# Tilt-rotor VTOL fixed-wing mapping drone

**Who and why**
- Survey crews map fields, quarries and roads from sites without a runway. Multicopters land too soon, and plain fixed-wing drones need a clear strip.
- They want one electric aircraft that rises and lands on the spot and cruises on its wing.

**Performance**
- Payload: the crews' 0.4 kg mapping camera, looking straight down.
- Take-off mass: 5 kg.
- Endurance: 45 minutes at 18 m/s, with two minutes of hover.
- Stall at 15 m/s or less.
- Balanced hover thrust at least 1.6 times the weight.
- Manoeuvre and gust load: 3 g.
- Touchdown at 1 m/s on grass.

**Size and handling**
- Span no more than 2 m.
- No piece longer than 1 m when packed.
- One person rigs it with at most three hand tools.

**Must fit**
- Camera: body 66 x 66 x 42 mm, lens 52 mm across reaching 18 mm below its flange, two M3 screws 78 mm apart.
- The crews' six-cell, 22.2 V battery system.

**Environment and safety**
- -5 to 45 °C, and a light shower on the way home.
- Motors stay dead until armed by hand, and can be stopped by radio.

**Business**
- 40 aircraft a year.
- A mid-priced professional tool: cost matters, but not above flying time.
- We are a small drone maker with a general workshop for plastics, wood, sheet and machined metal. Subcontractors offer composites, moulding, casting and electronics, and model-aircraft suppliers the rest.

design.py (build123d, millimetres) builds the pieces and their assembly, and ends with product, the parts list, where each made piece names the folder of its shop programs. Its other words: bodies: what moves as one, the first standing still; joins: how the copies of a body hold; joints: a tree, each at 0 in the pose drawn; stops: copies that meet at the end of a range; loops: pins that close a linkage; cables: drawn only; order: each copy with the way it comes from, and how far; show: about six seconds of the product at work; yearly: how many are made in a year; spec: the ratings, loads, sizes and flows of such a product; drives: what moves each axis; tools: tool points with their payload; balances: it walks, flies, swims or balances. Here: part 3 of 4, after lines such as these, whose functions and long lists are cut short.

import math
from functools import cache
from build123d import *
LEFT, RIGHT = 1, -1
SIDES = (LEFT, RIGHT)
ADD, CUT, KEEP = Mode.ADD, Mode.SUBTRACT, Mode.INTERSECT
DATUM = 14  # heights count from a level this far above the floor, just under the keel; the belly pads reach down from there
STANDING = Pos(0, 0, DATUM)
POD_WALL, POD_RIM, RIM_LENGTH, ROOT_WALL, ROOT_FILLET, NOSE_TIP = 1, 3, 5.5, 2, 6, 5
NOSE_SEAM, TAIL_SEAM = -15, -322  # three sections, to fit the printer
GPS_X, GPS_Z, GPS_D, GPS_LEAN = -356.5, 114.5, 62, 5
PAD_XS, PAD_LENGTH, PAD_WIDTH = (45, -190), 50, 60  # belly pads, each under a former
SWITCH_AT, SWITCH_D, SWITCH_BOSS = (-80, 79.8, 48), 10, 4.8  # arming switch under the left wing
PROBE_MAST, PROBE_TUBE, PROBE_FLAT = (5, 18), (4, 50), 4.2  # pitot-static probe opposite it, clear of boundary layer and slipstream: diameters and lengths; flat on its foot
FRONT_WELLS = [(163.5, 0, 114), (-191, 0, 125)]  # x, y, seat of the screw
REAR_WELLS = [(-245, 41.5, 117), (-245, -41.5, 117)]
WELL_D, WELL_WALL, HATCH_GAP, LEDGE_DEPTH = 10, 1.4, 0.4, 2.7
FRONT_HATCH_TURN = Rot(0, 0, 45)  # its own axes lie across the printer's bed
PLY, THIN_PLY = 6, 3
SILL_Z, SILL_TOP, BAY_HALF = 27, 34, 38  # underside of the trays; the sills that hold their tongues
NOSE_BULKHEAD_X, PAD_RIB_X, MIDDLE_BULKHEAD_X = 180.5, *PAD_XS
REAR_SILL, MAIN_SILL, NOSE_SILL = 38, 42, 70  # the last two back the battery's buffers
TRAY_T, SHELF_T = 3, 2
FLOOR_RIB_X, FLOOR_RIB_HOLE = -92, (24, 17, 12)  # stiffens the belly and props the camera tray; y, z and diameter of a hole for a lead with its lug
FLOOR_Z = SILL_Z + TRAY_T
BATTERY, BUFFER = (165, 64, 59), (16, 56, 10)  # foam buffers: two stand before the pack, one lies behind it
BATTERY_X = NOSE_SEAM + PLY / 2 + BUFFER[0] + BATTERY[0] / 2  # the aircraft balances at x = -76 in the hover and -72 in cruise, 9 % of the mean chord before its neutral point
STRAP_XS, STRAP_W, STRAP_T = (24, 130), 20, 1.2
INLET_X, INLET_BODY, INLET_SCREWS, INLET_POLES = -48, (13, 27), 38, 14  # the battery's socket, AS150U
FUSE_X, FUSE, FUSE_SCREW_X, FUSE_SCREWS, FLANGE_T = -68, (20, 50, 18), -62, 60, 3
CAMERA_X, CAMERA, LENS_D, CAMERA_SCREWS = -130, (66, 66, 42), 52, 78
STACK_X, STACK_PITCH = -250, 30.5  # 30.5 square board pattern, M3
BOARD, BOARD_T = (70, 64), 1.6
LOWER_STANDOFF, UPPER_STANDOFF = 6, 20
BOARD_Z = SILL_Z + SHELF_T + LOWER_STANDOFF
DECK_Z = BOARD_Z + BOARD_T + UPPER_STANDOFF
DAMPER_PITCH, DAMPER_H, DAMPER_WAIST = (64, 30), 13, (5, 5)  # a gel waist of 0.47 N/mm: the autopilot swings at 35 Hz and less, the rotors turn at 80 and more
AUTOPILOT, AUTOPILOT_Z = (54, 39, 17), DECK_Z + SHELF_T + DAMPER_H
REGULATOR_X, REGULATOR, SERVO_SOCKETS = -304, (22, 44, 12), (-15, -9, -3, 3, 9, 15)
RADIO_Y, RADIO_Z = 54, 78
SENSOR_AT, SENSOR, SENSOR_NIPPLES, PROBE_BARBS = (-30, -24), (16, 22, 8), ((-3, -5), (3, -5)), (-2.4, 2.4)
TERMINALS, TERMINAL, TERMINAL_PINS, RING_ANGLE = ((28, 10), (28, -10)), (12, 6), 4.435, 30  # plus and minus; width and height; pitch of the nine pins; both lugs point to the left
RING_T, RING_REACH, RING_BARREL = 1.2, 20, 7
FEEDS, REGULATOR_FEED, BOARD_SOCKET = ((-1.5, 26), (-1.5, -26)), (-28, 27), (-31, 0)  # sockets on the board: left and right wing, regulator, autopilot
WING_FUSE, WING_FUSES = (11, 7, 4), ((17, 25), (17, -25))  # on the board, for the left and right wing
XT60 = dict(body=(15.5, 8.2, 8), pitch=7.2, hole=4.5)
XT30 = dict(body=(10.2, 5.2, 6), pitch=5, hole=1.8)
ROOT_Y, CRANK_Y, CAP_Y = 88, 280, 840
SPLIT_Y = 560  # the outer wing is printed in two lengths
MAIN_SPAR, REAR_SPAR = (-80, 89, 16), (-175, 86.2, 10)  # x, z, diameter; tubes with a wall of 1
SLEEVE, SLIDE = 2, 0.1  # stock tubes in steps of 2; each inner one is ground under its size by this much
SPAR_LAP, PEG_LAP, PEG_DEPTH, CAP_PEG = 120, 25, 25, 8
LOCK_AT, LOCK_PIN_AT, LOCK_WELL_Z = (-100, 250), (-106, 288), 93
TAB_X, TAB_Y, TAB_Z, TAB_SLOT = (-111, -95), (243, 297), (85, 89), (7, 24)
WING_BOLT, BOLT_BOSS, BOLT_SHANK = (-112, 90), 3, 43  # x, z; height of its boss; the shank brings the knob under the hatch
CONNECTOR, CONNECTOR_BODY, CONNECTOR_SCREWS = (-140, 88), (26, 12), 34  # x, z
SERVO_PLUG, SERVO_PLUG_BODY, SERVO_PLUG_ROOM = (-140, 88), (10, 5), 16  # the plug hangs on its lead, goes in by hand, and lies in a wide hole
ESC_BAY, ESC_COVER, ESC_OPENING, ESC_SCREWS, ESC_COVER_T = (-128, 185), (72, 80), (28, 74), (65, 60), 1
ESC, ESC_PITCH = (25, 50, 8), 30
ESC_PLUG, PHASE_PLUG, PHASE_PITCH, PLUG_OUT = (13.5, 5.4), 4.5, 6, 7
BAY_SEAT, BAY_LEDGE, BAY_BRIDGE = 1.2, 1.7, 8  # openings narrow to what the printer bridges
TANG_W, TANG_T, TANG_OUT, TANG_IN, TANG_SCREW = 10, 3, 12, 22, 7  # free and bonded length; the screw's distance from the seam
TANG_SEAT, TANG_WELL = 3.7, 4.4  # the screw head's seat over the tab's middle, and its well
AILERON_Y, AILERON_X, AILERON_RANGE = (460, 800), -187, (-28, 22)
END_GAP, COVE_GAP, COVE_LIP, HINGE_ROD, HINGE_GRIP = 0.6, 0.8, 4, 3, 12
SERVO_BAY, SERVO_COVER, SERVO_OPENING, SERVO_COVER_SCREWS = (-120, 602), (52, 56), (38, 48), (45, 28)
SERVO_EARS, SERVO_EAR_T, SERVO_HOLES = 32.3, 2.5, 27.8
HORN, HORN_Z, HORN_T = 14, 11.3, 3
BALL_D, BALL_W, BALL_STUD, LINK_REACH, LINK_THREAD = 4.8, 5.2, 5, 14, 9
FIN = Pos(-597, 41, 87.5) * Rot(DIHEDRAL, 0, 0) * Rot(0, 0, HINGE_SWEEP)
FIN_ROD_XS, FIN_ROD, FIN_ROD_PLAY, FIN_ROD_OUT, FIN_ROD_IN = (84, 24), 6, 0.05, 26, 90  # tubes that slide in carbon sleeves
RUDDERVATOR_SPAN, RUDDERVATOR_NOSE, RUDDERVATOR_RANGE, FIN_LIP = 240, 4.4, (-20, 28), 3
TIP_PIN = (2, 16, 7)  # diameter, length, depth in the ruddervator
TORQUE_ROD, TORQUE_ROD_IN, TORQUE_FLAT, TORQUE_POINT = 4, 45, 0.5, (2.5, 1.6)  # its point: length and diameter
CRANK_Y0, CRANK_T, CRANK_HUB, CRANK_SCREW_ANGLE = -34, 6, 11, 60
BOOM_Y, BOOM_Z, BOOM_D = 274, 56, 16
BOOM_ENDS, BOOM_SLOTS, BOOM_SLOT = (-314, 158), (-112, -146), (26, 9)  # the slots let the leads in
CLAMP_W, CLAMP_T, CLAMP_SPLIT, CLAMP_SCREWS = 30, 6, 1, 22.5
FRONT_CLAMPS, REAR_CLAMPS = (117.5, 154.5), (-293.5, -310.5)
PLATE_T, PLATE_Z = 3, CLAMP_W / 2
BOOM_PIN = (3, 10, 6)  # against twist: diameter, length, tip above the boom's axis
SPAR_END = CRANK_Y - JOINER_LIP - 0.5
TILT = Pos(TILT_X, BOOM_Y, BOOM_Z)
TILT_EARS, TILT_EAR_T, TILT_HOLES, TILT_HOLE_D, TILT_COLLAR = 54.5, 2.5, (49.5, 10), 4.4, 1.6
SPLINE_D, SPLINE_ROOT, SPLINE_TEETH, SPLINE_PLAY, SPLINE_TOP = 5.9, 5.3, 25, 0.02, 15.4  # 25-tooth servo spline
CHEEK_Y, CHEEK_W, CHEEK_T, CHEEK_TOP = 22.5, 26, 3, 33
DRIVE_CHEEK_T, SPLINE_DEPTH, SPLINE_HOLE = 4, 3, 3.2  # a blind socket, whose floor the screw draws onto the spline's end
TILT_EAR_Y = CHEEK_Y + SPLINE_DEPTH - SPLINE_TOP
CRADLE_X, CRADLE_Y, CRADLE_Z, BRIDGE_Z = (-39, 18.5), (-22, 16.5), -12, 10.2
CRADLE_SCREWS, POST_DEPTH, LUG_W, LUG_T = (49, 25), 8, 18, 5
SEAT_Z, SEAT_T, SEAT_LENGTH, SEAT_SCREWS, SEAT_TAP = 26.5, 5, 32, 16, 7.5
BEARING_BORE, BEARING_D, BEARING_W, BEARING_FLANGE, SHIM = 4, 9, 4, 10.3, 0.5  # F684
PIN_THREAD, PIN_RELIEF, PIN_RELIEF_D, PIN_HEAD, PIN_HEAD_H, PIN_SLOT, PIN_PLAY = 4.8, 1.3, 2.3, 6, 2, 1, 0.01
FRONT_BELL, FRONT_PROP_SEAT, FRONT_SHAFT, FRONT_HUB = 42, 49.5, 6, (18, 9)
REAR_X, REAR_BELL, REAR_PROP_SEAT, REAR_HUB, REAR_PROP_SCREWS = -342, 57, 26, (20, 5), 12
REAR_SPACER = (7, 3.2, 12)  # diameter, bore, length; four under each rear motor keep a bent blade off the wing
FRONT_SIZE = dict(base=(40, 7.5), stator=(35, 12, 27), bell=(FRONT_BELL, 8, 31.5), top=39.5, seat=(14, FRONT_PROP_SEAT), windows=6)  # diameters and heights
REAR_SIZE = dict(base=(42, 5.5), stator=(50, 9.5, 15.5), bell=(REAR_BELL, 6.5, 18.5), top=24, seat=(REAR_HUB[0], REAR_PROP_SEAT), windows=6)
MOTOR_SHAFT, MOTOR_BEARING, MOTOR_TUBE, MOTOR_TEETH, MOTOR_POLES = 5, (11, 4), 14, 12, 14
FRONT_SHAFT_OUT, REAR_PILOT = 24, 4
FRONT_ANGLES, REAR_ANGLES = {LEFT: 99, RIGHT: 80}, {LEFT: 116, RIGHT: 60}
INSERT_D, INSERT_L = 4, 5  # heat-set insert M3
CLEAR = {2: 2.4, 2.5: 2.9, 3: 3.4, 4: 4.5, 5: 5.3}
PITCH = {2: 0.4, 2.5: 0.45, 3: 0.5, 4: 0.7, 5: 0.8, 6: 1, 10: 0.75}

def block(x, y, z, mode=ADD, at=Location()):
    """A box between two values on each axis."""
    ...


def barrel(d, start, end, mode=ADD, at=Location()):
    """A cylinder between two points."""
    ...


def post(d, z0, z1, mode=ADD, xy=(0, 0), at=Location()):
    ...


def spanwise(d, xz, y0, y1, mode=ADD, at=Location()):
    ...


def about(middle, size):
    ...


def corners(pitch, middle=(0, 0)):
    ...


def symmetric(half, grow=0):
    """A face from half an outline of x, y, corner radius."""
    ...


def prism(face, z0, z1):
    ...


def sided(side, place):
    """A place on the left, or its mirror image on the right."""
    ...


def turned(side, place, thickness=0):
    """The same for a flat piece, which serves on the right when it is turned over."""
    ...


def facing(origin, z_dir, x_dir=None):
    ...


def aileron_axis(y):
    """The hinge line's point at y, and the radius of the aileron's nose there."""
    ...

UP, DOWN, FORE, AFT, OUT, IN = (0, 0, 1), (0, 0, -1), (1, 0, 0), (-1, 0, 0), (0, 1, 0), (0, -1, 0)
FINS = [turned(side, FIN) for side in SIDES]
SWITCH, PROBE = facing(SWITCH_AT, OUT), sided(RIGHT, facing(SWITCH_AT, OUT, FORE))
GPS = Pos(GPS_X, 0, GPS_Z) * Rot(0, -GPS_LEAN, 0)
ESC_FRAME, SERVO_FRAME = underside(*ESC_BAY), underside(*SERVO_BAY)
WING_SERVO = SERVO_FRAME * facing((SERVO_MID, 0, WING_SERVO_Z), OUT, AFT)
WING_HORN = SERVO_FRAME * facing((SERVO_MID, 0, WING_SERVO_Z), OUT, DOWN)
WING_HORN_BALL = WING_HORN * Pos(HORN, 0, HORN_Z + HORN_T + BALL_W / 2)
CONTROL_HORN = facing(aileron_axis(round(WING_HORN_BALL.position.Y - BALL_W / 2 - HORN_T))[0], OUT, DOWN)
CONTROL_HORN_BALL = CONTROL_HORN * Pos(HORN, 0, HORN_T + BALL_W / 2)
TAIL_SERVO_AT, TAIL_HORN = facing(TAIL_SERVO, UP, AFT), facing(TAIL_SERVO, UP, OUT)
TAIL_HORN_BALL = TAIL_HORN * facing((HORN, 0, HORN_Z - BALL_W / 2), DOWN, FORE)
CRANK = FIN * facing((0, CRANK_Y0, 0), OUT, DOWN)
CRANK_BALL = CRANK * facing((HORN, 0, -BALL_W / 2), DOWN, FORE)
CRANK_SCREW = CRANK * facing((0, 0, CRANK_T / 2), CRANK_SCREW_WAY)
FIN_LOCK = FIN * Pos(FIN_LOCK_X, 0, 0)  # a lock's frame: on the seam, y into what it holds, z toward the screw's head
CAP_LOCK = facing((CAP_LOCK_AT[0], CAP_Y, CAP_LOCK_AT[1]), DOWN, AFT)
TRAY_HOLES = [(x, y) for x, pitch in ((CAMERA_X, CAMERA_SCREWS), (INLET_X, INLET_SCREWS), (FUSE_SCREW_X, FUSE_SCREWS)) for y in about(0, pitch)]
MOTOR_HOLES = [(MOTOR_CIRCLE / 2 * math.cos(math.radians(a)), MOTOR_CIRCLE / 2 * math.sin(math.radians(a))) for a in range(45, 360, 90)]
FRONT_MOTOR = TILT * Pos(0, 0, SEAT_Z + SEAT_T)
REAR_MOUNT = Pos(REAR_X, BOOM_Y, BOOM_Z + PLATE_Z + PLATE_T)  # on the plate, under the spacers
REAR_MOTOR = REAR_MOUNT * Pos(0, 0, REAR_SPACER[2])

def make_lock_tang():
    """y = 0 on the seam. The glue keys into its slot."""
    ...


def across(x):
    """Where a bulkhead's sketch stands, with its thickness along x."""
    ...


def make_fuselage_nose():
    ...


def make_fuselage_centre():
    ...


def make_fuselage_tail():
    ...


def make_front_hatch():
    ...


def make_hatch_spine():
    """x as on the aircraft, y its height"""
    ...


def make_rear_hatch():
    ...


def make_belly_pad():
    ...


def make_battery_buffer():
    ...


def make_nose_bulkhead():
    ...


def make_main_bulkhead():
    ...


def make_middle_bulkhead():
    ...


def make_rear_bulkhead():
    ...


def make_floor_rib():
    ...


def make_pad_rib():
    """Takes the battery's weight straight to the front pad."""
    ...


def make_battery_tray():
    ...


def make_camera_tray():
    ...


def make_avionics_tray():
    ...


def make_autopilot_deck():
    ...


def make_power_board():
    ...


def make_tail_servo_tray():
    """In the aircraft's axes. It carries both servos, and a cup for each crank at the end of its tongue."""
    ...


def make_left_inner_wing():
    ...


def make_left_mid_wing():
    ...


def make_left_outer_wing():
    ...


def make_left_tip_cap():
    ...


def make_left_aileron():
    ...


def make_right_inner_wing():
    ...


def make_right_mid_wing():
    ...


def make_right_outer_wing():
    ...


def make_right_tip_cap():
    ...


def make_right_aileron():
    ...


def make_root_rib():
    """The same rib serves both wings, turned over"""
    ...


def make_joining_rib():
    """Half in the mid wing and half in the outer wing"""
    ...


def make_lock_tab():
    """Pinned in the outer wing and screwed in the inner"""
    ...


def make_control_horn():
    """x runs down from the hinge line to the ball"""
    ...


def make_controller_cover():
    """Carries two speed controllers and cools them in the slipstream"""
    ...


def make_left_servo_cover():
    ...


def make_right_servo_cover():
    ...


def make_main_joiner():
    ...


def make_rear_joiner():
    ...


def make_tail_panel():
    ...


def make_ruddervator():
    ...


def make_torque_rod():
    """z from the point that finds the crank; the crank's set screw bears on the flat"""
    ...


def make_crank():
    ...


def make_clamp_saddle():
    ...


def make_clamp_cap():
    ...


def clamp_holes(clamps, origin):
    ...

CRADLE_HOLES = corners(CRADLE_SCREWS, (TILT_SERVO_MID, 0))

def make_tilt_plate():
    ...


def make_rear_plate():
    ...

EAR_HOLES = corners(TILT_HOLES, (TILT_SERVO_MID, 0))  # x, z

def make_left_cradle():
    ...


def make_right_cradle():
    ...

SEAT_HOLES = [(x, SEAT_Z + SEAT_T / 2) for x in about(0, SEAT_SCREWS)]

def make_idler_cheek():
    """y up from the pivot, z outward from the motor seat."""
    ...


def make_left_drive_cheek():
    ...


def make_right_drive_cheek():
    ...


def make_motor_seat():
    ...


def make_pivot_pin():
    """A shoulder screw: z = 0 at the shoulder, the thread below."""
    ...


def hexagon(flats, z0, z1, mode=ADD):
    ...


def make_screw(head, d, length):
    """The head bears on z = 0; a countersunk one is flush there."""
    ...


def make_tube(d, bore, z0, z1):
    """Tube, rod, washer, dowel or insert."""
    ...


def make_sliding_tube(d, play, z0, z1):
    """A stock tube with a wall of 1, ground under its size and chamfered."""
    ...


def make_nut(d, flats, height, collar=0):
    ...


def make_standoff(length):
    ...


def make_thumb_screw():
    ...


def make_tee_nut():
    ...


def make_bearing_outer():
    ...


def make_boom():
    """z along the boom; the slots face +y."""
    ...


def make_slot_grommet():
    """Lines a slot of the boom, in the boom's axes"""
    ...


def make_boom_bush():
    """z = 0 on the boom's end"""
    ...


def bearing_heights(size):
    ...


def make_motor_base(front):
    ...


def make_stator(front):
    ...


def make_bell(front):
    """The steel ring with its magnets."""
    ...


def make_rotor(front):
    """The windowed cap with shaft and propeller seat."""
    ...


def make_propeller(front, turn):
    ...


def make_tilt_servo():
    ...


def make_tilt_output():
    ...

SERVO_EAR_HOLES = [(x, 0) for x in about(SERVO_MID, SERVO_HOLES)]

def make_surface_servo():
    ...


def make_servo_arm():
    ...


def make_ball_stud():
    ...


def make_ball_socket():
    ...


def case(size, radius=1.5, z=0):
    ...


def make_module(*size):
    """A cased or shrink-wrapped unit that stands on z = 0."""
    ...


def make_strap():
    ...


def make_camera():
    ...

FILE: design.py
def make_autopilot():
    with BuildPart() as autopilot:
        case(AUTOPILOT, 4)
        case((DAMPER_PITCH[0] + 9, AUTOPILOT[1], 2), 4)
        block((-AUTOPILOT[0] / 2, -AUTOPILOT[0] / 2 + 9), (-14, 14), (AUTOPILOT[2] - 7, AUTOPILOT[2]), CUT)  # servo header
        for xy in corners(DAMPER_PITCH):
            post(CLEAR[3], 0, 2, CUT, xy)
    return autopilot.part


@cache
def make_damper():
    """Gel between two threaded caps."""
    d, length = DAMPER_WAIST
    with BuildPart() as damper:
        hexagon(7, 0, 2)
        post(d, 2, 2 + length)
        hexagon(7, 2 + length, DAMPER_H)
        post(3, -6, 0)
        post(3, DAMPER_H - 4.6, DAMPER_H, CUT)
    return damper.part


def make_servo_regulator():
    """Six servo sockets on its own 6 V bus, and one for the autopilot's signals."""
    with BuildPart() as regulator:
        case(REGULATOR)
        for y in SERVO_SOCKETS:
            block((-9, -1), about(y, 2.8), (REGULATOR[2] - 5, REGULATOR[2]), CUT)
        block((3, 7), (-12, -2), (REGULATOR[2] - 5, REGULATOR[2]), CUT)
    return regulator.part


@cache
def make_speed_controller():
    """Its keyed inlet looks along -y, and the three phase sockets along +y."""
    with BuildPart() as controller:
        case(ESC)
        block(about(0, ESC_PLUG[0]), (-ESC[1] / 2, -ESC[1] / 2 + 5), about(ESC[2] / 2, ESC_PLUG[1]), CUT)
        for x in (-PHASE_PITCH, 0, PHASE_PITCH):
            spanwise(3.5, (x, ESC[2] / 2), ESC[1] / 2 - 7, ESC[1] / 2, CUT)
    return controller.part


@cache
def make_controller_plug():
    with BuildPart() as plug:
        block(about(0, ESC_PLUG[0]), about(0, ESC_PLUG[1]), (-5, PLUG_OUT))
    return plug.part


@cache
def make_phase_plug():
    """Slim enough to be threaded through the boom."""
    with BuildPart() as plug:
        post(3.5, -6.5, 0)
        chamfer(plug.edges().sort_by(Axis.Z)[0], 0.6)
        post(PHASE_PLUG, 0, PLUG_OUT)
    return plug.part


def xt_connector(kind, plug):
    """The socket stands on the board at z = 0, and the plug on the socket. Two cut corners key them."""
    (length, width, height), cut = kind["body"], kind["body"][1] / 4
    outline = lambda wall: symmetric([(length / 2 - wall, width / 2 - wall, 0), (cut - length / 2 + wall, width / 2 - wall, 0), (wall - length / 2, width / 2 - wall - cut, 0)])
    with BuildPart() as half:
        add(prism(outline(0), height * plug, height * (1 + 2 * plug)))
        add(prism(outline(0.7), height, 2 * height), mode=CUT if plug else ADD)
        for x in () if plug else about(0, kind["pitch"]):
            post(kind["hole"] - 0.2, -BOARD_T - 1.5, 0, xy=(x, 0))
    return half.part


@cache
def make_feed_connector(plug):
    return xt_connector(XT60, plug)


def make_regulator_connector(plug):
    return xt_connector(XT30, plug)


@cache
def make_board_terminal():
    (width, height) = TERMINAL
    with BuildPart() as terminal:
        block(about(0, width), about(0, width), (0, height))
        post(5, 0.5, height, CUT)
        with GridLocations(TERMINAL_PINS, TERMINAL_PINS, 3, 3):
            Cylinder(0.8, BOARD_T + 1, align=(Align.CENTER, Align.CENTER, Align.MAX))
    return terminal.part


@cache
def make_cable_lug():
    with BuildPart() as lug:
        post(10, 0, RING_T)
        block((0, RING_REACH - 9), about(0, RING_BARREL - 2), (0, RING_T))
        barrel(RING_BARREL, (RING_REACH - 10, 0, RING_BARREL / 2), (RING_REACH, 0, RING_BARREL / 2))
        post(CLEAR[5], 0, RING_T, CUT)
    return lug.part


def make_pitot_probe():
    """z = 0 on the skin, x ahead. The tip takes the total pressure and a ring of holes the static; each has its barb."""
    (mast, reach), (d, length) = PROBE_MAST, PROBE_TUBE
    with BuildPart() as probe:
        post(SWITCH_D, -9, 0)
        block((PROBE_FLAT, SWITCH_D), about(0, SWITCH_D), (-9, 0), CUT)
        post(SWITCH_D + 3, 0, 1.5)
        post(mast, 1.5, reach + d / 2 + 0.5)
        barrel(d, (0, 0, reach), (length, 0, reach))
        chamfer(probe.edges().filter_by(GeomType.CIRCLE).sort_by(Axis.X)[-1], 1)
        barrel(1.2, (length - 8, 0, reach), (length, 0, reach), CUT)
        spanwise(0.6, (length - 4 * d, reach), -d, d, CUT)
        post(0.6, reach - d, reach + d, CUT, (length - 4 * d - 1.5, 0))
        for y in PROBE_BARBS:
            post(2.4, -15, -9, xy=(0, y))
    return probe.part


def make_satellite_receiver():
    with BuildPart() as puck:
        post(GPS_D, 0, 11)
        chamfer(puck.edges().sort_by(Axis.Z)[-1], 4.5, 7, reference=puck.faces().filter_by(GeomType.CYLINDER)[0])
        block((-GPS_D / 2 - 8, 0), (-3, 3), (0, 6))  # the lead's outlet
    return puck.part


def make_arming_switch():
    with BuildPart() as switch:
        post(SWITCH_D, -14, 0)
        post(SWITCH_D + 3, 0, 1.5)
        post(SWITCH_D - 3, 1.5, 2.5)
    return switch.part


def make_airspeed_sensor():
    with BuildPart() as sensor:
        case(SENSOR)
        for xy in SENSOR_NIPPLES:
            post(2.4, SENSOR[2], SENSOR[2] + 5, xy=xy)
    return sensor.part


def make_battery_socket():
    """AS150U, for a panel."""
    with BuildPart() as socket:
        case((*INLET_BODY, 18), 2, -7)
        case((INLET_BODY[0], INLET_SCREWS + 8, FLANGE_T), 3)
        block(about(0, INLET_BODY[0] - 2), about(0, INLET_BODY[1] - 2), (2, 11), CUT)
        for y in about(0, INLET_SCREWS):
            post(CLEAR[3], 0, FLANGE_T, CUT, (0, y))
    return socket.part


def make_main_fuse():
    """A bolt-down fuse in its closed holder; the leads enter at both ends."""
    with BuildPart() as holder:
        case(FUSE, 3)
        with Locations((FUSE_SCREW_X - FUSE_X, 0)):
            Box(8, FUSE_SCREWS + 8, FLANGE_T, align=(Align.CENTER, Align.CENTER, Align.MIN))
        for y in about(0, FUSE_SCREWS):
            post(CLEAR[3], 0, FLANGE_T, CUT, (FUSE_SCREW_X - FUSE_X, y))
    return holder.part


def make_battery_plug():
    with BuildPart() as plug:
        block(about(0, INLET_BODY[0] - 2), about(0, INLET_BODY[1] - 2), (2.2, 11))
        case((*INLET_BODY, 13), 2, 11)
    return plug.part


@cache
def make_wing_connector(plug):
    """Two power and eight signal contacts. z = 0 at the root's face, the plug above and the socket below."""
    way, wall = (1, PLY) if plug else (-1, ROOT_WALL)
    width, height = CONNECTOR_BODY
    with BuildPart() as half:
        block(about(0, width), about(0, height), (0, way * 12))
        block(about(0, CONNECTOR_SCREWS + 6), about(0, height), (way * wall, way * (wall + 4)))
        block(about(0, width - 4 - 0.1 * plug), about(0, height - 4 - 0.1 * plug), (0, -6.2 + 0.2 * plug), ADD if plug else CUT)
        for x in about(0, CONNECTOR_SCREWS):
            post(2, way * wall, way * (wall + 4), CUT, (x, 0))
    return half.part

@cache
def make_servo_connector(plug):
    width, height = SERVO_PLUG_BODY
    with BuildPart() as half:
        block(about(0, width), about(0, height), (0, 8 if plug else -8))
        block(about(0, width - 2 - 0.1 * plug), about(0, height - 2 - 0.1 * plug), (0, -5.2 + 0.2 * plug), ADD if plug else CUT)
        if plug:
            chamfer(half.faces().sort_by(Axis.Z)[0].edges(), 0.6)
    return half.part


# Where the copies stand. Lists hold the left side's copies first


def both(*places):
    return [sided(side, at) for side in SIDES for at in places]


def flipped(place, thickness=0):
    return [turned(side, place, thickness) for side in SIDES]


def on(frame, points, z=0, way=UP):
    return [frame * facing((x, y, z), way) for x, y in points]


def tube_at(spar):
    return facing((spar[0], 0, spar[1]), OUT)


def link_ends(a, b):
    """The two sockets on balls a and b, and the rod between them with its length."""
    way = (b.position - a.position).normalized()
    length = round((b.position - a.position).length - 2 * (LINK_REACH - LINK_THREAD + 1.5))
    sockets = []
    for ball, toward in ((a, way), (b, -way)):
        stud = Plane(ball).z_dir
        sockets.append(facing(ball.position, stud - toward * stud.dot(toward), toward))
    return sockets, facing((a.position + b.position + way * length) / 2, way), length


def spun(mounts, angles):
    return [sided(side, mounts) * Rot(0, 0, angles[side]) for side in SIDES]


HERE = Location()
WING_SOCKETS, WING_ROD, WING_ROD_LENGTH = link_ends(WING_HORN_BALL, CONTROL_HORN_BALL)
TAIL_SOCKETS, TAIL_ROD, TAIL_ROD_LENGTH = link_ends(TAIL_HORN_BALL, CRANK_BALL)
HINGE_ENDS = aileron_axis(AILERON_Y[0] - HINGE_GRIP)[0], aileron_axis(CAP_Y + CAP_PEG)[0]
HINGE = facing(HINGE_ENDS[0], HINGE_ENDS[1] - HINGE_ENDS[0])
HINGE_LENGTH = round((HINGE_ENDS[1] - HINGE_ENDS[0]).length)
BOOM = Pos(0, BOOM_Y, BOOM_Z)
PLATE_CLAMPS, WING_CLAMPS = FRONT_CLAMPS + REAR_CLAMPS, (MAIN_SPAR[0], REAR_SPAR[0])
ABOVE = [BOOM * facing((x - CLAMP_T / 2, 0, 0), FORE, OUT) for x in PLATE_CLAMPS]
BELOW = [BOOM * facing((x - CLAMP_T / 2, 0, 0), FORE, IN) for x in PLATE_CLAMPS + WING_CLAMPS]
ROOT_FACE = facing((CONNECTOR[0], ROOT_Y, CONNECTOR[1]), OUT, FORE)
SEAM_FACE = facing((SERVO_PLUG[0], CRANK_Y, SERVO_PLUG[1]), OUT, FORE)
CONNECTOR_HOLES = [(x, 0) for x in about(0, CONNECTOR_SCREWS)]
STACK_HOLES, DAMPER_HOLES = corners((STACK_PITCH, STACK_PITCH), (STACK_X, 0)), corners(DAMPER_PITCH, (STACK_X, 0))
WELLS = FRONT_WELLS + REAR_WELLS
TILT_SERVO_AT = TILT * facing((0, TILT_EAR_Y, 0), OUT, FORE)
IDLER_CHEEK = TILT * facing((0, -CHEEK_Y, 0), IN, FORE)
DRIVE_CHEEK = TILT * facing((0, CHEEK_Y, 0), OUT, AFT)
LINK_NUTS = [at * facing((LINK_REACH, 0, 0), FORE) for at in (*WING_SOCKETS, *TAIL_SOCKETS)]
STUD_NUTS = [at * facing((0, 0, -BALL_W / 2 - HORN_T), DOWN) for at in (WING_HORN_BALL, CONTROL_HORN_BALL, TAIL_HORN_BALL)]
BOOMS = [Pos(0, side * BOOM_Y, BOOM_Z) * facing((0, 0, 0), FORE, (0, 0, side)) for side in SIDES]
FRONT_BASES, REAR_BASES = both(FRONT_MOTOR), both(REAR_MOTOR)
FRONT_ROTORS, REAR_ROTORS = spun(FRONT_MOTOR, FRONT_ANGLES), spun(REAR_MOTOR, REAR_ANGLES)
ESC_PLACES = [ESC_FRAME * Pos(x, 0, BAY_SEAT) for x in about(0, ESC_PITCH)[::-1]]  # for the front and the rear motor
ESC_INLETS = [at * facing((0, -ESC[1] / 2, ESC[2] / 2), IN, FORE) for at in ESC_PLACES]
PHASE_SOCKETS = [at * facing((k * PHASE_PITCH, ESC[1] / 2, ESC[2] / 2), OUT) for at in ESC_PLACES for k in (-1, 0, 1)]
TILT_PLUG = ESC_PLACES[0] * facing((0, 0, ESC[2] + SERVO_PLUG_BODY[1] / 2), OUT, FORE)  # taped on the front controller
RADIO_X, RECEIVER, TELEMETRY = MIDDLE_BULKHEAD_X - THIN_PLY / 2, (18, 34, 7), (22, 36, 10)
ON_BOARD = Pos(STACK_X, 0, BOARD_Z + BOARD_T)
LUGS = [ON_BOARD * Pos(*xy, TERMINAL[1]) * Rot(0, 0, RING_ANGLE) for xy in TERMINALS]
BUFFERS = [Pos(NOSE_SEAM + PLY / 2 + BUFFER[0] / 2, 0, FLOOR_Z), *[facing((NOSE_BULKHEAD_X - THIN_PLY / 2, 0, z), AFT, UP) for z in (NOSE_SILL - 27, NOSE_SILL - 9)]]
JOINERS = {spar: spun(BOOM * Pos(spar[0], 0, 0), {LEFT: 0, RIGHT: 180}) for spar in (MAIN_SPAR, REAR_SPAR)}
TANG, TANG_SCREW_AT = Pos(0, 0, -TANG_T / 2), Pos(0, -TANG_SCREW, TANG_SEAT)
FIN_RODS = [FIN * facing((x, 0, 0), OUT) for x in FIN_ROD_XS]

if __name__ == "__main__":
    assembly = Compound(children=[
        make_fuselage_centre(),  # Fuselage centre-1
        make_fuselage_nose(),  # Fuselage nose-1
        make_fuselage_tail(),  # Fuselage tail-1
        FRONT_HATCH_TURN.inverse() * make_front_hatch(),  # Front hatch-1
        facing((0, THIN_PLY / 2, 0), IN, FORE) * make_hatch_spine(),  # Hatch spine-1
        make_rear_hatch(),  # Rear hatch-1
        *[Pos(x, y, z - WELL_WALL) * make_tube(INSERT_D, 3, -INSERT_L, 0) for x, y, z in WELLS],  # Hatch insert
        *[Pos(well) * make_screw("button", 3, 6) for well in WELLS],  # Hatch screw
        *[Pos(x, 0, -DATUM) * make_belly_pad() for x in PAD_XS],  # Belly pad
        across(NOSE_BULKHEAD_X - THIN_PLY / 2) * make_nose_bulkhead(),  # Nose bulkhead-1
        across(NOSE_SEAM - PLY / 2) * make_main_bulkhead(),  # Main bulkhead-1
        across(MIDDLE_BULKHEAD_X - THIN_PLY / 2) * make_middle_bulkhead(),  # Middle bulkhead-1
        across(TAIL_SEAM - PLY / 2) * make_rear_bulkhead(),  # Rear bulkhead-1
        across(FLOOR_RIB_X - THIN_PLY / 2) * make_floor_rib(),  # Floor rib-1
        across(PAD_RIB_X - THIN_PLY / 2) * make_pad_rib(),  # Pad rib-1
        Pos(0, 0, SILL_Z) * make_battery_tray(),  # Battery tray-1
        Pos(0, 0, SILL_Z) * make_camera_tray(),  # Camera tray-1
        Pos(0, 0, SILL_Z) * make_avionics_tray(),  # Avionics tray-1
        Pos(BATTERY_X, 0, FLOOR_Z) * make_module(*BATTERY),  # Battery-1
        *[at * make_battery_buffer() for at in BUFFERS],  # Battery buffer
        *[Pos(x, 0, FLOOR_Z) * make_strap() for x in STRAP_XS],  # Battery strap
        Pos(INLET_X, 0, FLOOR_Z) * make_battery_socket(),  # Battery socket-1
        Pos(INLET_X, 0, FLOOR_Z) * make_battery_plug(),  # Battery plug-1
        Pos(FUSE_X, 0, FLOOR_Z) * make_main_fuse(),  # Main fuse-1
        Pos(CAMERA_X, 0, FLOOR_Z) * make_camera(),  # Camera-1
        *[at * make_tube(INSERT_D, 3, -TRAY_T, 0) for at in on(HERE, TRAY_HOLES, FLOOR_Z)],  # Tray insert
        *[at * make_screw("button", 3, 6) for at in on(HERE, TRAY_HOLES[:2], FLOOR_Z + FLANGE_T)],  # Camera screw
        *[at * make_screw("button", 3, 6) for at in on(HERE, TRAY_HOLES[2:4], FLOOR_Z + FLANGE_T)],  # Battery socket screw
        *[at * make_screw("button", 3, 6) for at in on(HERE, TRAY_HOLES[4:], FLOOR_Z + FLANGE_T)],  # Fuse screw
        *[at * make_standoff(LOWER_STANDOFF) for at in on(HERE, STACK_HOLES, SILL_Z + SHELF_T)],  # Lower standoff
        *[at * make_nut(3, 5.5, 2.4, 1.6) for at in on(HERE, STACK_HOLES, SILL_Z, DOWN)],  # Standoff nut
        Pos(STACK_X, 0, BOARD_Z) * make_power_board(),  # Power board-1
        *[ON_BOARD * Pos(xy) * make_board_terminal() for xy in TERMINALS],  # Board terminal
        *[at * make_cable_lug() for at in LUGS],  # Cable lug
        *[at * Pos(0, 0, RING_T) * make_screw("button", 5, 6) for at in LUGS],  # Terminal screw
        *[ON_BOARD * Pos(xy) * make_feed_connector(False) for xy in FEEDS],  # Feed socket
        *[ON_BOARD * Pos(xy) * make_feed_connector(True) for xy in FEEDS],  # Feed plug
        *[ON_BOARD * Pos(xy) * make_module(*WING_FUSE) for xy in WING_FUSES],  # Wing fuse
        ON_BOARD * Pos(REGULATOR_FEED) * make_regulator_connector(False),  # Regulator socket-1
        ON_BOARD * Pos(REGULATOR_FEED) * make_regulator_connector(True),  # Regulator plug-1
        *[at * make_standoff(UPPER_STANDOFF) for at in on(HERE, STACK_HOLES, BOARD_Z + BOARD_T)],  # Upper standoff
        Pos(STACK_X, 0, DECK_Z) * make_autopilot_deck(),  # Autopilot deck-1
        *[at * make_screw("button", 3, 6) for at in on(HERE, STACK_HOLES, DECK_Z + SHELF_T)],  # Deck screw
        *[at * make_damper() for at in on(HERE, DAMPER_HOLES, DECK_Z + SHELF_T)],  # Damper
        *[at * make_nut(3, 5.5, 2.4, 1.6) for at in on(HERE, DAMPER_HOLES, DECK_Z, DOWN)],  # Damper nut
        Pos(STACK_X, 0, AUTOPILOT_Z) * make_autopilot(),  # Autopilot-1
        *[at * make_screw("button", 3, 6) for at in on(HERE, DAMPER_HOLES, AUTOPILOT_Z + 2)],  # Autopilot screw
        Pos(REGULATOR_X, 0, SILL_Z + SHELF_T) * make_servo_regulator(),  # Servo regulator-1
        facing((RADIO_X, RADIO_Y, RADIO_Z), AFT, OUT) * make_module(*RECEIVER),  # Radio receiver-1
        facing((RADIO_X, -RADIO_Y, RADIO_Z), AFT, OUT) * make_module(*TELEMETRY),  # Telemetry radio-1
        Pos(*SENSOR_AT, FLOOR_Z) * make_airspeed_sensor(),  # Airspeed sensor-1
        PROBE * make_pitot_probe(),  # Pitot probe-1
        PROBE * facing((0, 0, -SWITCH_BOSS), DOWN) * make_nut(SWITCH_D, 12, 2),  # Probe nut-1
        GPS * make_satellite_receiver(),  # Satellite receiver-1
        SWITCH * make_arming_switch(),  # Arming switch-1
        SWITCH * facing((0, 0, -SWITCH_BOSS), DOWN) * make_nut(SWITCH_D, 12, 2),  # Switch nut-1
        tube_at(MAIN_SPAR) * make_tube(MAIN_SPAR[2] + SLEEVE, MAIN_SPAR[2], -ROOT_Y, ROOT_Y),  # Main sleeve-1
        tube_at(REAR_SPAR) * make_tube(REAR_SPAR[2] + SLEEVE, REAR_SPAR[2], -ROOT_Y, ROOT_Y),  # Rear sleeve-1
        tube_at(MAIN_SPAR) * make_sliding_tube(MAIN_SPAR[2], SLIDE, -SPAR_END, SPAR_END),  # Main spar-1
        tube_at(REAR_SPAR) * make_sliding_tube(REAR_SPAR[2], SLIDE, -SPAR_END, SPAR_END),  # Rear spar-1
        *[at * make_wing_connector(False) for at in both(ROOT_FACE)],  # Wing socket
        *[at * make_screw("sunk", 2, 6) for at in both(*on(ROOT_FACE, CONNECTOR_HOLES))],  # Wing socket screw
        *[at * make_thumb_screw() for at in both(facing((WING_BOLT[0], ROOT_Y - ROOT_WALL - BOLT_BOSS, WING_BOLT[1]), IN))],  # Wing thumb screw
        # Inner wings
        make_left_inner_wing(),  # Left inner wing-1
        make_right_inner_wing(),  # Right inner wing-1
        *[at * make_root_rib() for at in flipped(facing((0, ROOT_Y + PLY, 0), IN, FORE), PLY)],  # Root rib
        *[at * make_tee_nut() for at in both(facing((WING_BOLT[0], ROOT_Y + PLY, WING_BOLT[1]), OUT))],  # Tee nut
        *[at * make_wing_connector(True) for at in both(ROOT_FACE)],  # Wing plug
        *[at * make_screw("sunk", 2, 10) for at in both(*on(ROOT_FACE, CONNECTOR_HOLES, way=DOWN))],  # Wing plug screw
        *[at * make_main_joiner() for at in JOINERS[MAIN_SPAR]],  # Main joiner
        *[at * make_rear_joiner() for at in JOINERS[REAR_SPAR]],  # Rear joiner
        *[at * make_tube(BOOM_PIN[0], 0, 0, BOOM_PIN[1]) for at in both(BOOM * Pos(MAIN_SPAR[0], 0, BOOM_PIN[2]))],  # Boom pin
        *[at * make_controller_cover() for at in flipped(ESC_FRAME * Pos(0, 0, BAY_SEAT - ESC_COVER_T), ESC_COVER_T)],  # Controller cover
        *[at * make_speed_controller() for at in [sided(side, place) * Rot(0, 0, 180 * (side == RIGHT)) for side in SIDES for place in ESC_PLACES]],  # Speed controller
        *[at * make_controller_plug() for at in both(*ESC_INLETS)],  # Controller plug
        *[at * make_phase_plug() for at in both(*PHASE_SOCKETS)],  # Phase plug
        *[at * make_screw("pan", 2.2, 6.5) for at in both(*on(ESC_FRAME, corners(ESC_SCREWS), BAY_SEAT - ESC_COVER_T, DOWN))],  # Controller cover screw
        *[at * make_servo_connector(False) for at in both(SEAM_FACE, TILT_PLUG)],  # Servo socket
        # Outer wings
        make_left_mid_wing(),  # Left mid wing-1
        make_right_mid_wing(),  # Right mid wing-1
        make_left_outer_wing(),  # Left outer wing-1
        make_right_outer_wing(),  # Right outer wing-1
        make_left_tip_cap(),  # Left tip cap-1
        make_right_tip_cap(),  # Right tip cap-1
        *[at * make_lock_tang() for side in SIDES for at in [turned(side, lock * TANG, TANG_T) for lock in (CAP_LOCK, FIN_LOCK)]],  # Lock tang
        *[at * make_screw("cap", 2, 6) for at in both(CAP_LOCK * TANG_SCREW_AT)],  # Cap screw
        *[at * make_joining_rib() for at in flipped(facing((0, SPLIT_Y + PLY / 2, 0), IN, FORE), PLY)],  # Joining rib
        *[at * make_sliding_tube(MAIN_SPAR[2] - 2, SLIDE, CRANK_Y - SPAR_LAP, CAP_Y + CAP_PEG) for at in both(tube_at(MAIN_SPAR))],  # Outer spar
        *[at * make_sliding_tube(REAR_SPAR[2] - 2, SLIDE, CRANK_Y - PEG_LAP, CRANK_Y + PEG_DEPTH) for at in both(tube_at(REAR_SPAR))],  # Wing peg
        *[at * make_lock_tab() for at in flipped(Pos(0, 0, TAB_Z[0]), TAB_Z[1] - TAB_Z[0])],  # Lock tab
        *[at * make_tube(3, 0, 0, 14) for at in both(Pos(*LOCK_PIN_AT, TAB_Z[0] - 3.5))],  # Lock pin
        *[at * make_screw("button", 3, 8) for at in both(Pos(*LOCK_AT, LOCK_WELL_Z))],  # Lock screw
        *[at * make_servo_connector(True) for at in both(SEAM_FACE, TILT_PLUG)],  # Servo plug
        make_left_aileron(),  # Left aileron-1
        make_right_aileron(),  # Right aileron-1
        *[at * make_tube(HINGE_ROD, 0, 0, HINGE_LENGTH) for at in both(HINGE)],  # Hinge rod
        *[at * make_control_horn() for at in flipped(CONTROL_HORN, HORN_T)],  # Control horn
        SERVO_FRAME * make_left_servo_cover(),  # Left servo cover-1
        sided(RIGHT, SERVO_FRAME) * make_right_servo_cover(),  # Right servo cover-1
        *[at * make_screw("pan", 2.2, 6.5) for at in both(*on(SERVO_FRAME, corners(SERVO_COVER_SCREWS), 0, DOWN))],  # Servo cover screw
        *[at * make_surface_servo() for at in both(WING_SERVO, TAIL_SERVO_AT)],  # Surface servo
        *[at * make_servo_arm() for at in both(WING_HORN, TAIL_HORN)],  # Servo arm
        *[at * make_screw("pan", 2.2, 8) for at in both(*on(WING_SERVO, SERVO_EAR_HOLES, SERVO_EAR_T), *on(TAIL_SERVO_AT, SERVO_EAR_HOLES, SERVO_EAR_T))],  # Servo screw
        *[at * make_ball_stud() for at in both(WING_HORN_BALL, CONTROL_HORN_BALL, TAIL_HORN_BALL, CRANK_BALL)],  # Ball stud
        *[at * make_ball_socket() for at in both(*WING_SOCKETS, *TAIL_SOCKETS)],  # Ball socket
        *[at * make_nut(2, 4, 1.6) for at in both(*STUD_NUTS)],  # Stud nut
        *[at * make_nut(2, 4, 1.6) for at in both(*LINK_NUTS)],  # Link nut
        *[at * make_tube(2, 0, -WING_ROD_LENGTH, 0) for at in both(WING_ROD)],  # Aileron pushrod
        # Tail
        make_tail_servo_tray(),  # Tail servo tray-1
        *[at * make_tube(2, 0, -TAIL_ROD_LENGTH, 0) for at in both(TAIL_ROD)],  # Tail pushrod
        *[at * make_crank() for at in flipped(CRANK, CRANK_T)],  # Crank
        *[at * make_screw("set", 3, 4) for at in both(CRANK_SCREW * Pos(0, 0, TORQUE_ROD / 2 - TORQUE_FLAT + 4))],  # Crank screw
        *[at * make_torque_rod() for at in both(CRANK * Pos(0, 0, -TORQUE_POINT[0]) * Rot(0, 0, CRANK_SCREW_ANGLE))],  # Torque rod
        *[at * make_tail_panel() for at in FINS],  # Tail panel
        *[at * make_ruddervator() for at in FINS],  # Ruddervator
        *[at * make_tube(TIP_PIN[0], 0, 0, TIP_PIN[1]) for at in both(FIN * facing((0, RUDDERVATOR_SPAN - TIP_PIN[2], 0), OUT))],  # Tip pin
        *[at * make_sliding_tube(FIN_ROD, FIN_ROD_PLAY, -FIN_ROD_OUT, FIN_ROD_IN) for at in both(FIN_RODS[0])],  # Front tail rod
        *[at * make_sliding_tube(FIN_ROD, FIN_ROD_PLAY, -FIN_ROD_OUT, FIN_ROD_IN) for at in both(FIN_RODS[1])],  # Rear tail rod
        *[at * make_tube(FIN_ROD + SLEEVE, FIN_ROD, -FIN_ROD_OUT, 0) for at in both(*FIN_RODS)],  # Tail sleeve
        *[at * make_screw("cap", 2, 6) for at in both(FIN_LOCK * TANG_SCREW_AT)],  # Tail lock screw
        # Booms
        *[at * make_boom() for at in BOOMS],  # Boom
        *[at * Pos(0, 0, x) * make_slot_grommet() for at in BOOMS for x in BOOM_SLOTS],  # Slot grommet
        *[at * facing((0, 0, x), way) * make_boom_bush() for at in BOOMS for x, way in zip(BOOM_ENDS, (DOWN, UP))],  # Boom bush
        *[at * make_clamp_saddle() for side in SIDES for at in [turned(side, place, CLAMP_T) for place in BELOW]],  # Clamp saddle
        *[at * make_clamp_cap() for side in SIDES for at in [turned(side, place, CLAMP_T) for place in ABOVE]],  # Clamp cap
        *[at * make_screw("sunk", 2.5, 8) for at in both(*on(BOOM, clamp_holes(PLATE_CLAMPS, 0), PLATE_Z + PLATE_T))],  # Plate screw
        *[at * make_screw("cap", 2.5, 20) for at in both(*on(BOOM, clamp_holes(PLATE_CLAMPS, 0), -PLATE_Z, DOWN))],  # Clamp screw
        *[at * make_screw("cap", 2.5, 25) for at in both(*on(BOOM, clamp_holes(WING_CLAMPS, 0), -PLATE_Z, DOWN))],  # Joiner screw
        *[at * make_rear_plate() for at in both(REAR_MOUNT * Pos(0, 0, -PLATE_T))],  # Rear plate
        *[at * make_tube(*REAR_SPACER[:2], 0, REAR_SPACER[2]) for at in both(*on(REAR_MOUNT, MOTOR_HOLES))],  # Rear motor spacer
        *[at * make_motor_base(False) for at in REAR_BASES],  # Rear motor base
        *[at * make_stator(False) for at in REAR_BASES],  # Rear motor stator
        *[at * Pos(0, 0, z) * make_tube(MOTOR_BEARING[0], MOTOR_SHAFT, 0, MOTOR_BEARING[1]) for at in REAR_BASES for z in bearing_heights(REAR_SIZE)],  # Rear motor bearing
        *[at * make_bell(False) for at in REAR_ROTORS],  # Rear motor bell
        *[at * make_rotor(False) for at in REAR_ROTORS],  # Rear motor rotor
        *[at * make_screw("button", 3, 20) for at in both(*on(REAR_MOUNT, MOTOR_HOLES, -PLATE_T, DOWN))],  # Rear motor screw
        REAR_ROTORS[0] * Pos(0, 0, REAR_PROP_SEAT) * make_propeller(False, -1),  # Left rear propeller-1
        REAR_ROTORS[1] * Pos(0, 0, REAR_PROP_SEAT) * make_propeller(False, 1),  # Right rear propeller-1
        *[at * Pos(0, y, REAR_PROP_SEAT + REAR_HUB[1]) * make_screw("button", 3, 10) for at in REAR_ROTORS for y in about(0, REAR_PROP_SCREWS)],  # Propeller screw
        # Tilt units
        *[at * make_tilt_plate() for at in both(TILT * Pos(0, 0, PLATE_Z))],  # Tilt plate
        TILT * make_left_cradle(),  # Left cradle-1
        sided(RIGHT, TILT) * make_right_cradle(),  # Right cradle-1
        *[at * make_screw("sunk", 2.5, 6) for at in both(*on(TILT, CRADLE_HOLES, PLATE_Z + PLATE_T))],  # Cradle screw
        *[at * make_tilt_servo() for at in both(TILT_SERVO_AT)],  # Tilt servo
        *[at * make_tilt_output() for at in spun(TILT_SERVO_AT, {LEFT: 180, RIGHT: 0})],  # Tilt servo output
        *[at * make_screw("button", 4, 8) for at in both(*on(TILT_SERVO_AT, EAR_HOLES, TILT_EAR_T))],  # Tilt servo screw
        DRIVE_CHEEK * make_left_drive_cheek(),  # Left drive cheek-1
        sided(RIGHT, DRIVE_CHEEK) * Rot(0, 0, 180) * make_right_drive_cheek(),  # Right drive cheek-1
        *[at * make_idler_cheek() for at in spun(IDLER_CHEEK, {LEFT: 0, RIGHT: 180})],  # Idler cheek
        *[at * make_motor_seat() for at in both(TILT * Pos(0, 0, SEAT_Z))],  # Motor seat
        *[at * make_screw("sunk", 2.5, 8) for at in both(*on(IDLER_CHEEK, SEAT_HOLES, CHEEK_T), *on(DRIVE_CHEEK, SEAT_HOLES, DRIVE_CHEEK_T))],  # Cheek screw
        *[at * Pos(0, 0, DRIVE_CHEEK_T) * make_tube(7, 3.2, 0, 0.5) for at in both(DRIVE_CHEEK)],  # Spline washer
        *[at * Pos(0, 0, DRIVE_CHEEK_T + 0.5) * make_screw("button", 3, 6) for at in both(DRIVE_CHEEK)],  # Spline screw
        *[at * make_bearing_outer() for at in both(IDLER_CHEEK)],  # Pivot bearing outer ring
        *[at * make_tube(5.6, BEARING_BORE, 0, BEARING_W) for at in both(IDLER_CHEEK)],  # Pivot bearing inner ring
        *[at * Pos(0, 0, -SHIM) * make_tube(5.6, BEARING_BORE + 0.05, 0, SHIM) for at in both(IDLER_CHEEK)],  # Pivot shim
        *[at * Pos(0, 0, -SHIM) * make_pivot_pin() for at in both(IDLER_CHEEK)],  # Pivot pin
        *[at * make_motor_base(True) for at in FRONT_BASES],  # Front motor base
        *[at * make_stator(True) for at in FRONT_BASES],  # Front motor stator
        *[at * Pos(0, 0, z) * make_tube(MOTOR_BEARING[0], MOTOR_SHAFT, 0, MOTOR_BEARING[1]) for at in FRONT_BASES for z in bearing_heights(FRONT_SIZE)],  # Front motor bearing
        *[at * make_bell(True) for at in FRONT_ROTORS],  # Front motor bell
        *[at * make_rotor(True) for at in FRONT_ROTORS],  # Front motor rotor
        *[at * make_screw("sunk", 3, 10) for at in both(*on(FRONT_MOTOR, MOTOR_HOLES, -SEAT_T, DOWN))],  # Front motor screw
        FRONT_ROTORS[0] * Pos(0, 0, FRONT_PROP_SEAT) * make_propeller(True, 1),  # Left front propeller-1
        FRONT_ROTORS[1] * Pos(0, 0, FRONT_PROP_SEAT) * make_propeller(True, -1),  # Right front propeller-1
        *[at * Pos(0, 0, FRONT_PROP_SEAT + FRONT_HUB[1]) * make_tube(12, 6.4, 0, 1.6) for at in FRONT_ROTORS],  # Propeller washer
        *[at * Pos(0, 0, FRONT_PROP_SEAT + FRONT_HUB[1] + 1.6) * make_nut(FRONT_SHAFT, 10, 5.2, 1.8) for at in FRONT_ROTORS],  # Propeller nut
    ])
    assembly.move(STANDING)


# The product

WHITE, RED, YELLOW, BLACK, CARBON, STEEL = "#f4f4f0 plastic", "#600a0e plastic", "#e0b400 plastic", "#3a3a3c paint", "#404244 plastic", "blackened steel"
ALUMINIUM, ANODISED, LAMINATE = "aluminium 6061-T6", "#3a3a3c anodised aluminium", "phenolic laminate"
HAND = {LEFT: "Left", RIGHT: "Right"}


def thread(male, d, start, end):
    return {"male": male, "d": d, "pitch": PITCH[d], "from": start, "to": end}


def tapped(d, points, z0, z1):
    return [thread(False, d, (*xy, z0), (*xy, z1)) for xy in points]


def made(material, finish, *names, **more):
    return {name: {"folder": name.lower().replace(" ", "_"), "material": material, "finish": finish, **more} for name in names}


def pairs(*names):
    return [f"{hand} {name}" for name in names for hand in HAND.values()]


def standard(what, *names, finish=STEEL):
    return {name: {"bought": what, "finish": finish} for name in names}


def bought(name, what, grams, finish="black plastic", material="ABS", **more):
    return {name: {"bought": what, "finish": finish, "material": material, "grams": grams, **more}}


def carbon(name, what, d, bore, length, play=0):
    ground = f", ground to {d - play:g} for telescoping, ends chamfered" if play else ""
    return bought(name, f"carbon {what} {d:g}{f' x {bore:g}' if bore else ''}, {length:g} long{ground}", round(1.55e-3 * math.pi * ((d - play) ** 2 - bore * bore) / 4 * length, 1), CARBON, "carbon fibre")


def motor(end, what, size, grams, threads):
    base, stator, bearing, bell, rotor = grams
    return {
        **bought(f"{end} motor base", what, base, BLACK, ALUMINIUM, threads=tapped(3, MOTOR_HOLES, 0, size["base"][1])),
        **bought(f"{end} motor stator", what, stator, "#14501e paint", "copper"),
        **bought(f"{end} motor bearing", what, bearing, "steel", "bearing steel 100Cr6"),
        **bought(f"{end} motor bell", what, bell, "#969693 paint", "mild steel S235"),
        **bought(f"{end} motor rotor", what, rotor, "#3a3b3d paint", ALUMINIUM, threads=threads),
    }


TILT_UNIT = "digital servo, standard size, 6 V, 180 deg, metal gears, output on two ball bearings, 25-tooth spline, 2 N m"
SURFACE_UNIT = "digital servo 12 mm, 6 V, metal gears, 0.4 N m, with arm"
PIVOT_UNIT, LINK_UNIT = "flanged ball bearing F684ZZ, 4 x 9 x 4", "ball link M2, ball 4.8"
CONNECTOR_RATING = "2 x 60 A + 8 x 5 A, blind-mating, with floating contacts"
PIECES = {
    **made("ASA", WHITE, "Fuselage centre", "Fuselage nose", "Fuselage tail", *pairs("inner wing", "mid wing", "outer wing", "aileron", "servo cover")),
    **made("ASA", RED, "Front hatch", "Rear hatch", *pairs("tip cap"), "Tail panel", "Ruddervator"),
    **made("ASA", "black plastic", "Tail servo tray"),
    **made("foam", "#303030 foam", "Belly pad", "Battery buffer"),
    **made("plywood", "plywood", "Nose bulkhead", "Main bulkhead", "Middle bulkhead", "Rear bulkhead", "Floor rib", "Pad rib", "Battery tray", "Hatch spine", "Root rib", "Joining rib"),
    **made("PC", "clear", "Camera tray"),
    **made(LAMINATE, CARBON, "Avionics tray", "Autopilot deck"),
    **made("FR4", "green plastic", "Power board"),
    **made(ALUMINIUM, "aluminium", "Lock tab", "Lock tang", "Control horn", "Controller cover", "Crank", "Torque rod"),
    **made(ALUMINIUM, ANODISED, "Clamp saddle", "Clamp cap", "Main joiner", "Rear joiner", *pairs("drive cheek"), "Idler cheek", "Motor seat", "Tilt plate", "Rear plate"),

    **{name: piece for side in SIDES for name, piece in made(ALUMINIUM, ANODISED, f"{HAND[side]} cradle", threads=[thread(False, 3, (0, side * CRADLE_Y[0], 0), (0, side * (CRADLE_Y[0] + LUG_T), 0))]).items()},
    **made("stainless steel 303", "stainless steel", "Pivot pin", threads=[thread(True, 3, (0, 0, -PIN_RELIEF), (0, 0, -PIN_THREAD))]),
    **standard("INSERT M3x5", "Hatch insert", finish="brass"),
    **standard("INSERT M3x3", "Tray insert", finish="brass"),
    **standard("ISO7380 M3x6", "Hatch screw", "Camera screw", "Battery socket screw", "Fuse screw", "Deck screw", "Autopilot screw", "Spline screw"),
    **standard("ISO7380 M3x8", "Lock screw"),
    **standard("ISO7380 M3x10", "Propeller screw"),
    **standard("ISO7380 M3x20", "Rear motor screw"),
    **standard("ISO7380 M4x8", "Tilt servo screw"),
    **standard("ISO7380 M5x6", "Terminal screw", finish="zinc steel"),
    **standard("ISO10642 M2x6", "Wing socket screw"),
    **standard("ISO10642 M2x10", "Wing plug screw"),
    **standard("ISO10642 M2.5x6", "Cradle screw"),
    **standard("ISO10642 M2.5x8", "Plate screw", "Cheek screw"),
    **standard("ISO10642 M3x10", "Front motor screw"),
    **standard("ISO4762 M2x6", "Tail lock screw", "Cap screw"),
    **standard("ISO4762 M2.5x20", "Clamp screw"),
    **standard("ISO4762 M2.5x25", "Joiner screw"),
    **standard("ISO4026 M3x4", "Crank screw"),
    **standard("TAPPING 2.2x6.5", "Controller cover screw", "Servo cover screw", finish="zinc steel"),
    **standard("TAPPING 2.2x8", "Servo screw", finish="zinc steel"),
    **standard("ISO4032 M2", "Stud nut", "Link nut", finish="zinc steel"),
    **standard("ISO10511 M3", "Standoff nut", "Damper nut", finish="zinc steel"),
    **standard("ISO7040 M6", "Propeller nut"),
    **standard("ISO7089 M6", "Propeller washer"),
    **standard("ISO7089 M3", "Spline washer"),
    **standard("ISO2338 3x14", "Lock pin"),
    **standard(f"ISO2338 {BOOM_PIN[0]}x{BOOM_PIN[1]}", "Boom pin"),
    **standard(f"ISO2338 {TIP_PIN[0]}x{TIP_PIN[1]}", "Tip pin", finish="steel"),
    **standard(f"ROD M2x{WING_ROD_LENGTH}", "Aileron pushrod", finish="stainless steel"),
    **standard(f"ROD M2x{TAIL_ROD_LENGTH}", "Tail pushrod", finish="stainless steel"),
    **{name: piece for name in ("Switch nut", "Probe nut") for piece in bought(name, "thin panel nut M10x0.75, hexagon 12, 2 thick, brass", 0.9, "brass", "brass", threads=tapped(SWITCH_D, [(0, 0)], 0, 2)).values()},
    **bought("Slot grommet", "oval rubber grommet for a 26 x 9 slot in a 1 mm wall", 0.3, "black rubber", "rubber EPDM"),
    **bought("Boom bush", "open rubber bush for a 14 bore, 11.5 inside, flange 16", 0.5, "black rubber", "rubber EPDM"),
    **bought("Wing thumb screw", "knurled thumb screw, aluminium head 16 x 6 on a long shank, steel stud M4 x 12 with locking patch", 8, "aluminium", ALUMINIUM, threads=[thread(True, 4, (0, 0, 0), (0, 0, -12))]),
    **bought("Tee nut", "bonding tee nut M4 x 7, plain flange 15, steel", 2, "zinc steel", "mild steel", threads=tapped(4, [(0, 0)], -PLY, 1.1)),
    **{name: piece for name, length in (("Lower standoff", LOWER_STANDOFF), ("Upper standoff", UPPER_STANDOFF)) for piece in bought(name, f"male-female hexagon standoff M3 x {length} + 6, 5.5 across flats, nylon", length / 30 + 0.1, material="PA6", threads=[thread(True, 3, (0, 0, 0), (0, 0, -6)), *tapped(3, [(0, 0)], length, length - 5)]).values()},
    **bought("Damper", "silicone-gel vibration mount 7 x 13, M3 male-female, 0.47 N/mm in compression, 0.12 in shear", 1.2, "#3f6fb5 plastic", "silicone", threads=[thread(True, 3, (0, 0, 0), (0, 0, -6)), *tapped(3, [(0, 0)], DAMPER_H, DAMPER_H - 4.6)]),
    **bought("Pivot shim", "inner-ring shim 4 x 5.6 x 0.5, steel", 0.05, "steel", "steel C45"),
    **bought("Rear motor spacer", "round spacer 7 x 12, bore 3.2, aluminium", 1, "aluminium", ALUMINIUM),
    **bought("Pivot bearing outer ring", PIVOT_UNIT, 0.8, "steel", "bearing steel 100Cr6"),
    **bought("Pivot bearing inner ring", PIVOT_UNIT, 0.4, "steel", "bearing steel 100Cr6"),
    **bought("Ball stud", LINK_UNIT, 0.6, "steel", "steel C45", threads=[thread(True, 2, (0, 0, -BALL_W / 2), (0, 0, -BALL_W / 2 - BALL_STUD))]),
    **bought("Ball socket", LINK_UNIT, 0.2, material="PA6", threads=[thread(False, 2, (LINK_REACH, 0, 0), (LINK_REACH - LINK_THREAD, 0, 0))]),
    **carbon("Main sleeve", "tube", MAIN_SPAR[2] + SLEEVE, MAIN_SPAR[2], 2 * ROOT_Y),
    **carbon("Rear sleeve", "tube", REAR_SPAR[2] + SLEEVE, REAR_SPAR[2], 2 * ROOT_Y),
    **carbon("Main spar", "tube", MAIN_SPAR[2], MAIN_SPAR[2] - 2, 2 * SPAR_END, SLIDE),
    **carbon("Rear spar", "tube", REAR_SPAR[2], REAR_SPAR[2] - 2, 2 * SPAR_END, SLIDE),
    **carbon("Outer spar", "tube", MAIN_SPAR[2] - 2, MAIN_SPAR[2] - 4, CAP_Y + CAP_PEG - CRANK_Y + SPAR_LAP, SLIDE),
    **carbon("Wing peg", "tube", REAR_SPAR[2] - 2, REAR_SPAR[2] - 4, PEG_LAP + PEG_DEPTH, SLIDE),
    **carbon("Hinge rod", "rod", HINGE_ROD, 0, HINGE_LENGTH),
    **carbon("Front tail rod", "tube", FIN_ROD, FIN_ROD - 2, FIN_ROD_OUT + FIN_ROD_IN, FIN_ROD_PLAY),
    **carbon("Rear tail rod", "tube", FIN_ROD, FIN_ROD - 2, FIN_ROD_OUT + FIN_ROD_IN, FIN_ROD_PLAY),
    **carbon("Tail sleeve", "tube", FIN_ROD + SLEEVE, FIN_ROD, FIN_ROD_OUT),
    **carbon("Boom", "twill tube, slotted,", BOOM_D, BOOM_D - 2, BOOM_ENDS[1] - BOOM_ENDS[0]),
    **motor("Front", "brushless outrunner motor 3515, 520 rpm/V, 22.2 V, 30 A", FRONT_SIZE, (22, 75, 1.5, 45, 20), [thread(True, FRONT_SHAFT, (0, 0, FRONT_PROP_SEAT + 6), (0, 0, FRONT_PROP_SEAT + FRONT_SHAFT_OUT))]),
    **motor("Rear", "brushless outrunner motor 5006, 450 rpm/V, 22.2 V, 30 A", REAR_SIZE, (15, 50, 1.5, 26, 14), tapped(3, [(0, y) for y in about(0, REAR_PROP_SCREWS)], REAR_PROP_SEAT, REAR_PROP_SEAT - 6)),
    **bought("Left front propeller", "beech propeller 12 x 7, anticlockwise", 15, "#f0cf9c paint", "beech"),
    **bought("Right front propeller", "beech propeller 12 x 7, clockwise", 15, "#f0cf9c paint", "beech"),
    **bought("Left rear propeller", "carbon propeller 15 x 5.5, clockwise", 22, "#4a4b4d plastic", "carbon fibre"),
    **bought("Right rear propeller", "carbon propeller 15 x 5.5, anticlockwise", 22, "#4a4b4d plastic", "carbon fibre"),
    **bought("Tilt servo", TILT_UNIT, 58.5, "#3a3a3c plastic"),
    **bought("Tilt servo output", TILT_UNIT, 1.5, "steel", "steel C45", threads=tapped(3, [(0, 0)], SPLINE_TOP, SPLINE_TOP - 6.5)),
    **bought("Surface servo", SURFACE_UNIT, 16),
    **bought("Servo arm", SURFACE_UNIT, 1, material="PA6-GF30", threads=tapped(2, [(HORN, 0)], HORN_Z, HORN_Z + HORN_T)),
    **bought("Speed controller", "brushless speed controller 40 A, 6S, with brake, current limit and sockets", 26),
    **bought("Controller plug", "XT30 (2 + 2) keyed plug, 30 A peak, with two signal contacts", 1.5, YELLOW, "PA6"),
    **bought("Phase plug", "bullet plug 3.5, gold-plated, sleeved, 50 A", 0.5, "brass", "brass"),
    **bought("Battery", "lithium-polymer battery pack 6S 22.2 V 10 Ah 15C, with protection and thermistor", 1350, "#20407a plastic"),
    **bought("Battery strap", "hook-and-loop battery strap 20 x 300, with buckle", 6, material="webbing", flexible=True),
    **bought("Battery socket", "AS150U panel socket, 140 A peak", 12, material="PA6"),
    **bought("Battery plug", "AS150U anti-spark plug, 140 A peak", 11, material="PA6"),
    **bought("Main fuse", "MIDI bolt-down fuse 125 A 32 V in a closed holder", 24, material="PA6"),
    **bought("Wing fuse", "surface-mount fuse 60 A 32 V, 11 x 7 x 4", 1, material="PA6"),
    **bought("Board terminal", "solder terminal M5, 12 x 12 x 6, nine pins, tinned brass, 130 A peak", 6, "zinc steel", "brass", threads=tapped(5, [(0, 0)], TERMINAL[1], 0.5)),
    **bought("Cable lug", "crimp ring lug M5 for 10 mm2, tinned copper", 2.5, "zinc steel", "copper"),
    **bought("Feed socket", "XT60 board socket, 60 A peak", 3.5, YELLOW, "PA6"),
    **bought("Feed plug", "XT60 keyed plug, 60 A peak", 3.3, YELLOW, "PA6"),
    **bought("Regulator socket", "XT30 board socket, 15 A", 0.9, YELLOW, "PA6"),
    **bought("Regulator plug", "XT30 keyed plug, 15 A", 0.8, YELLOW, "PA6"),
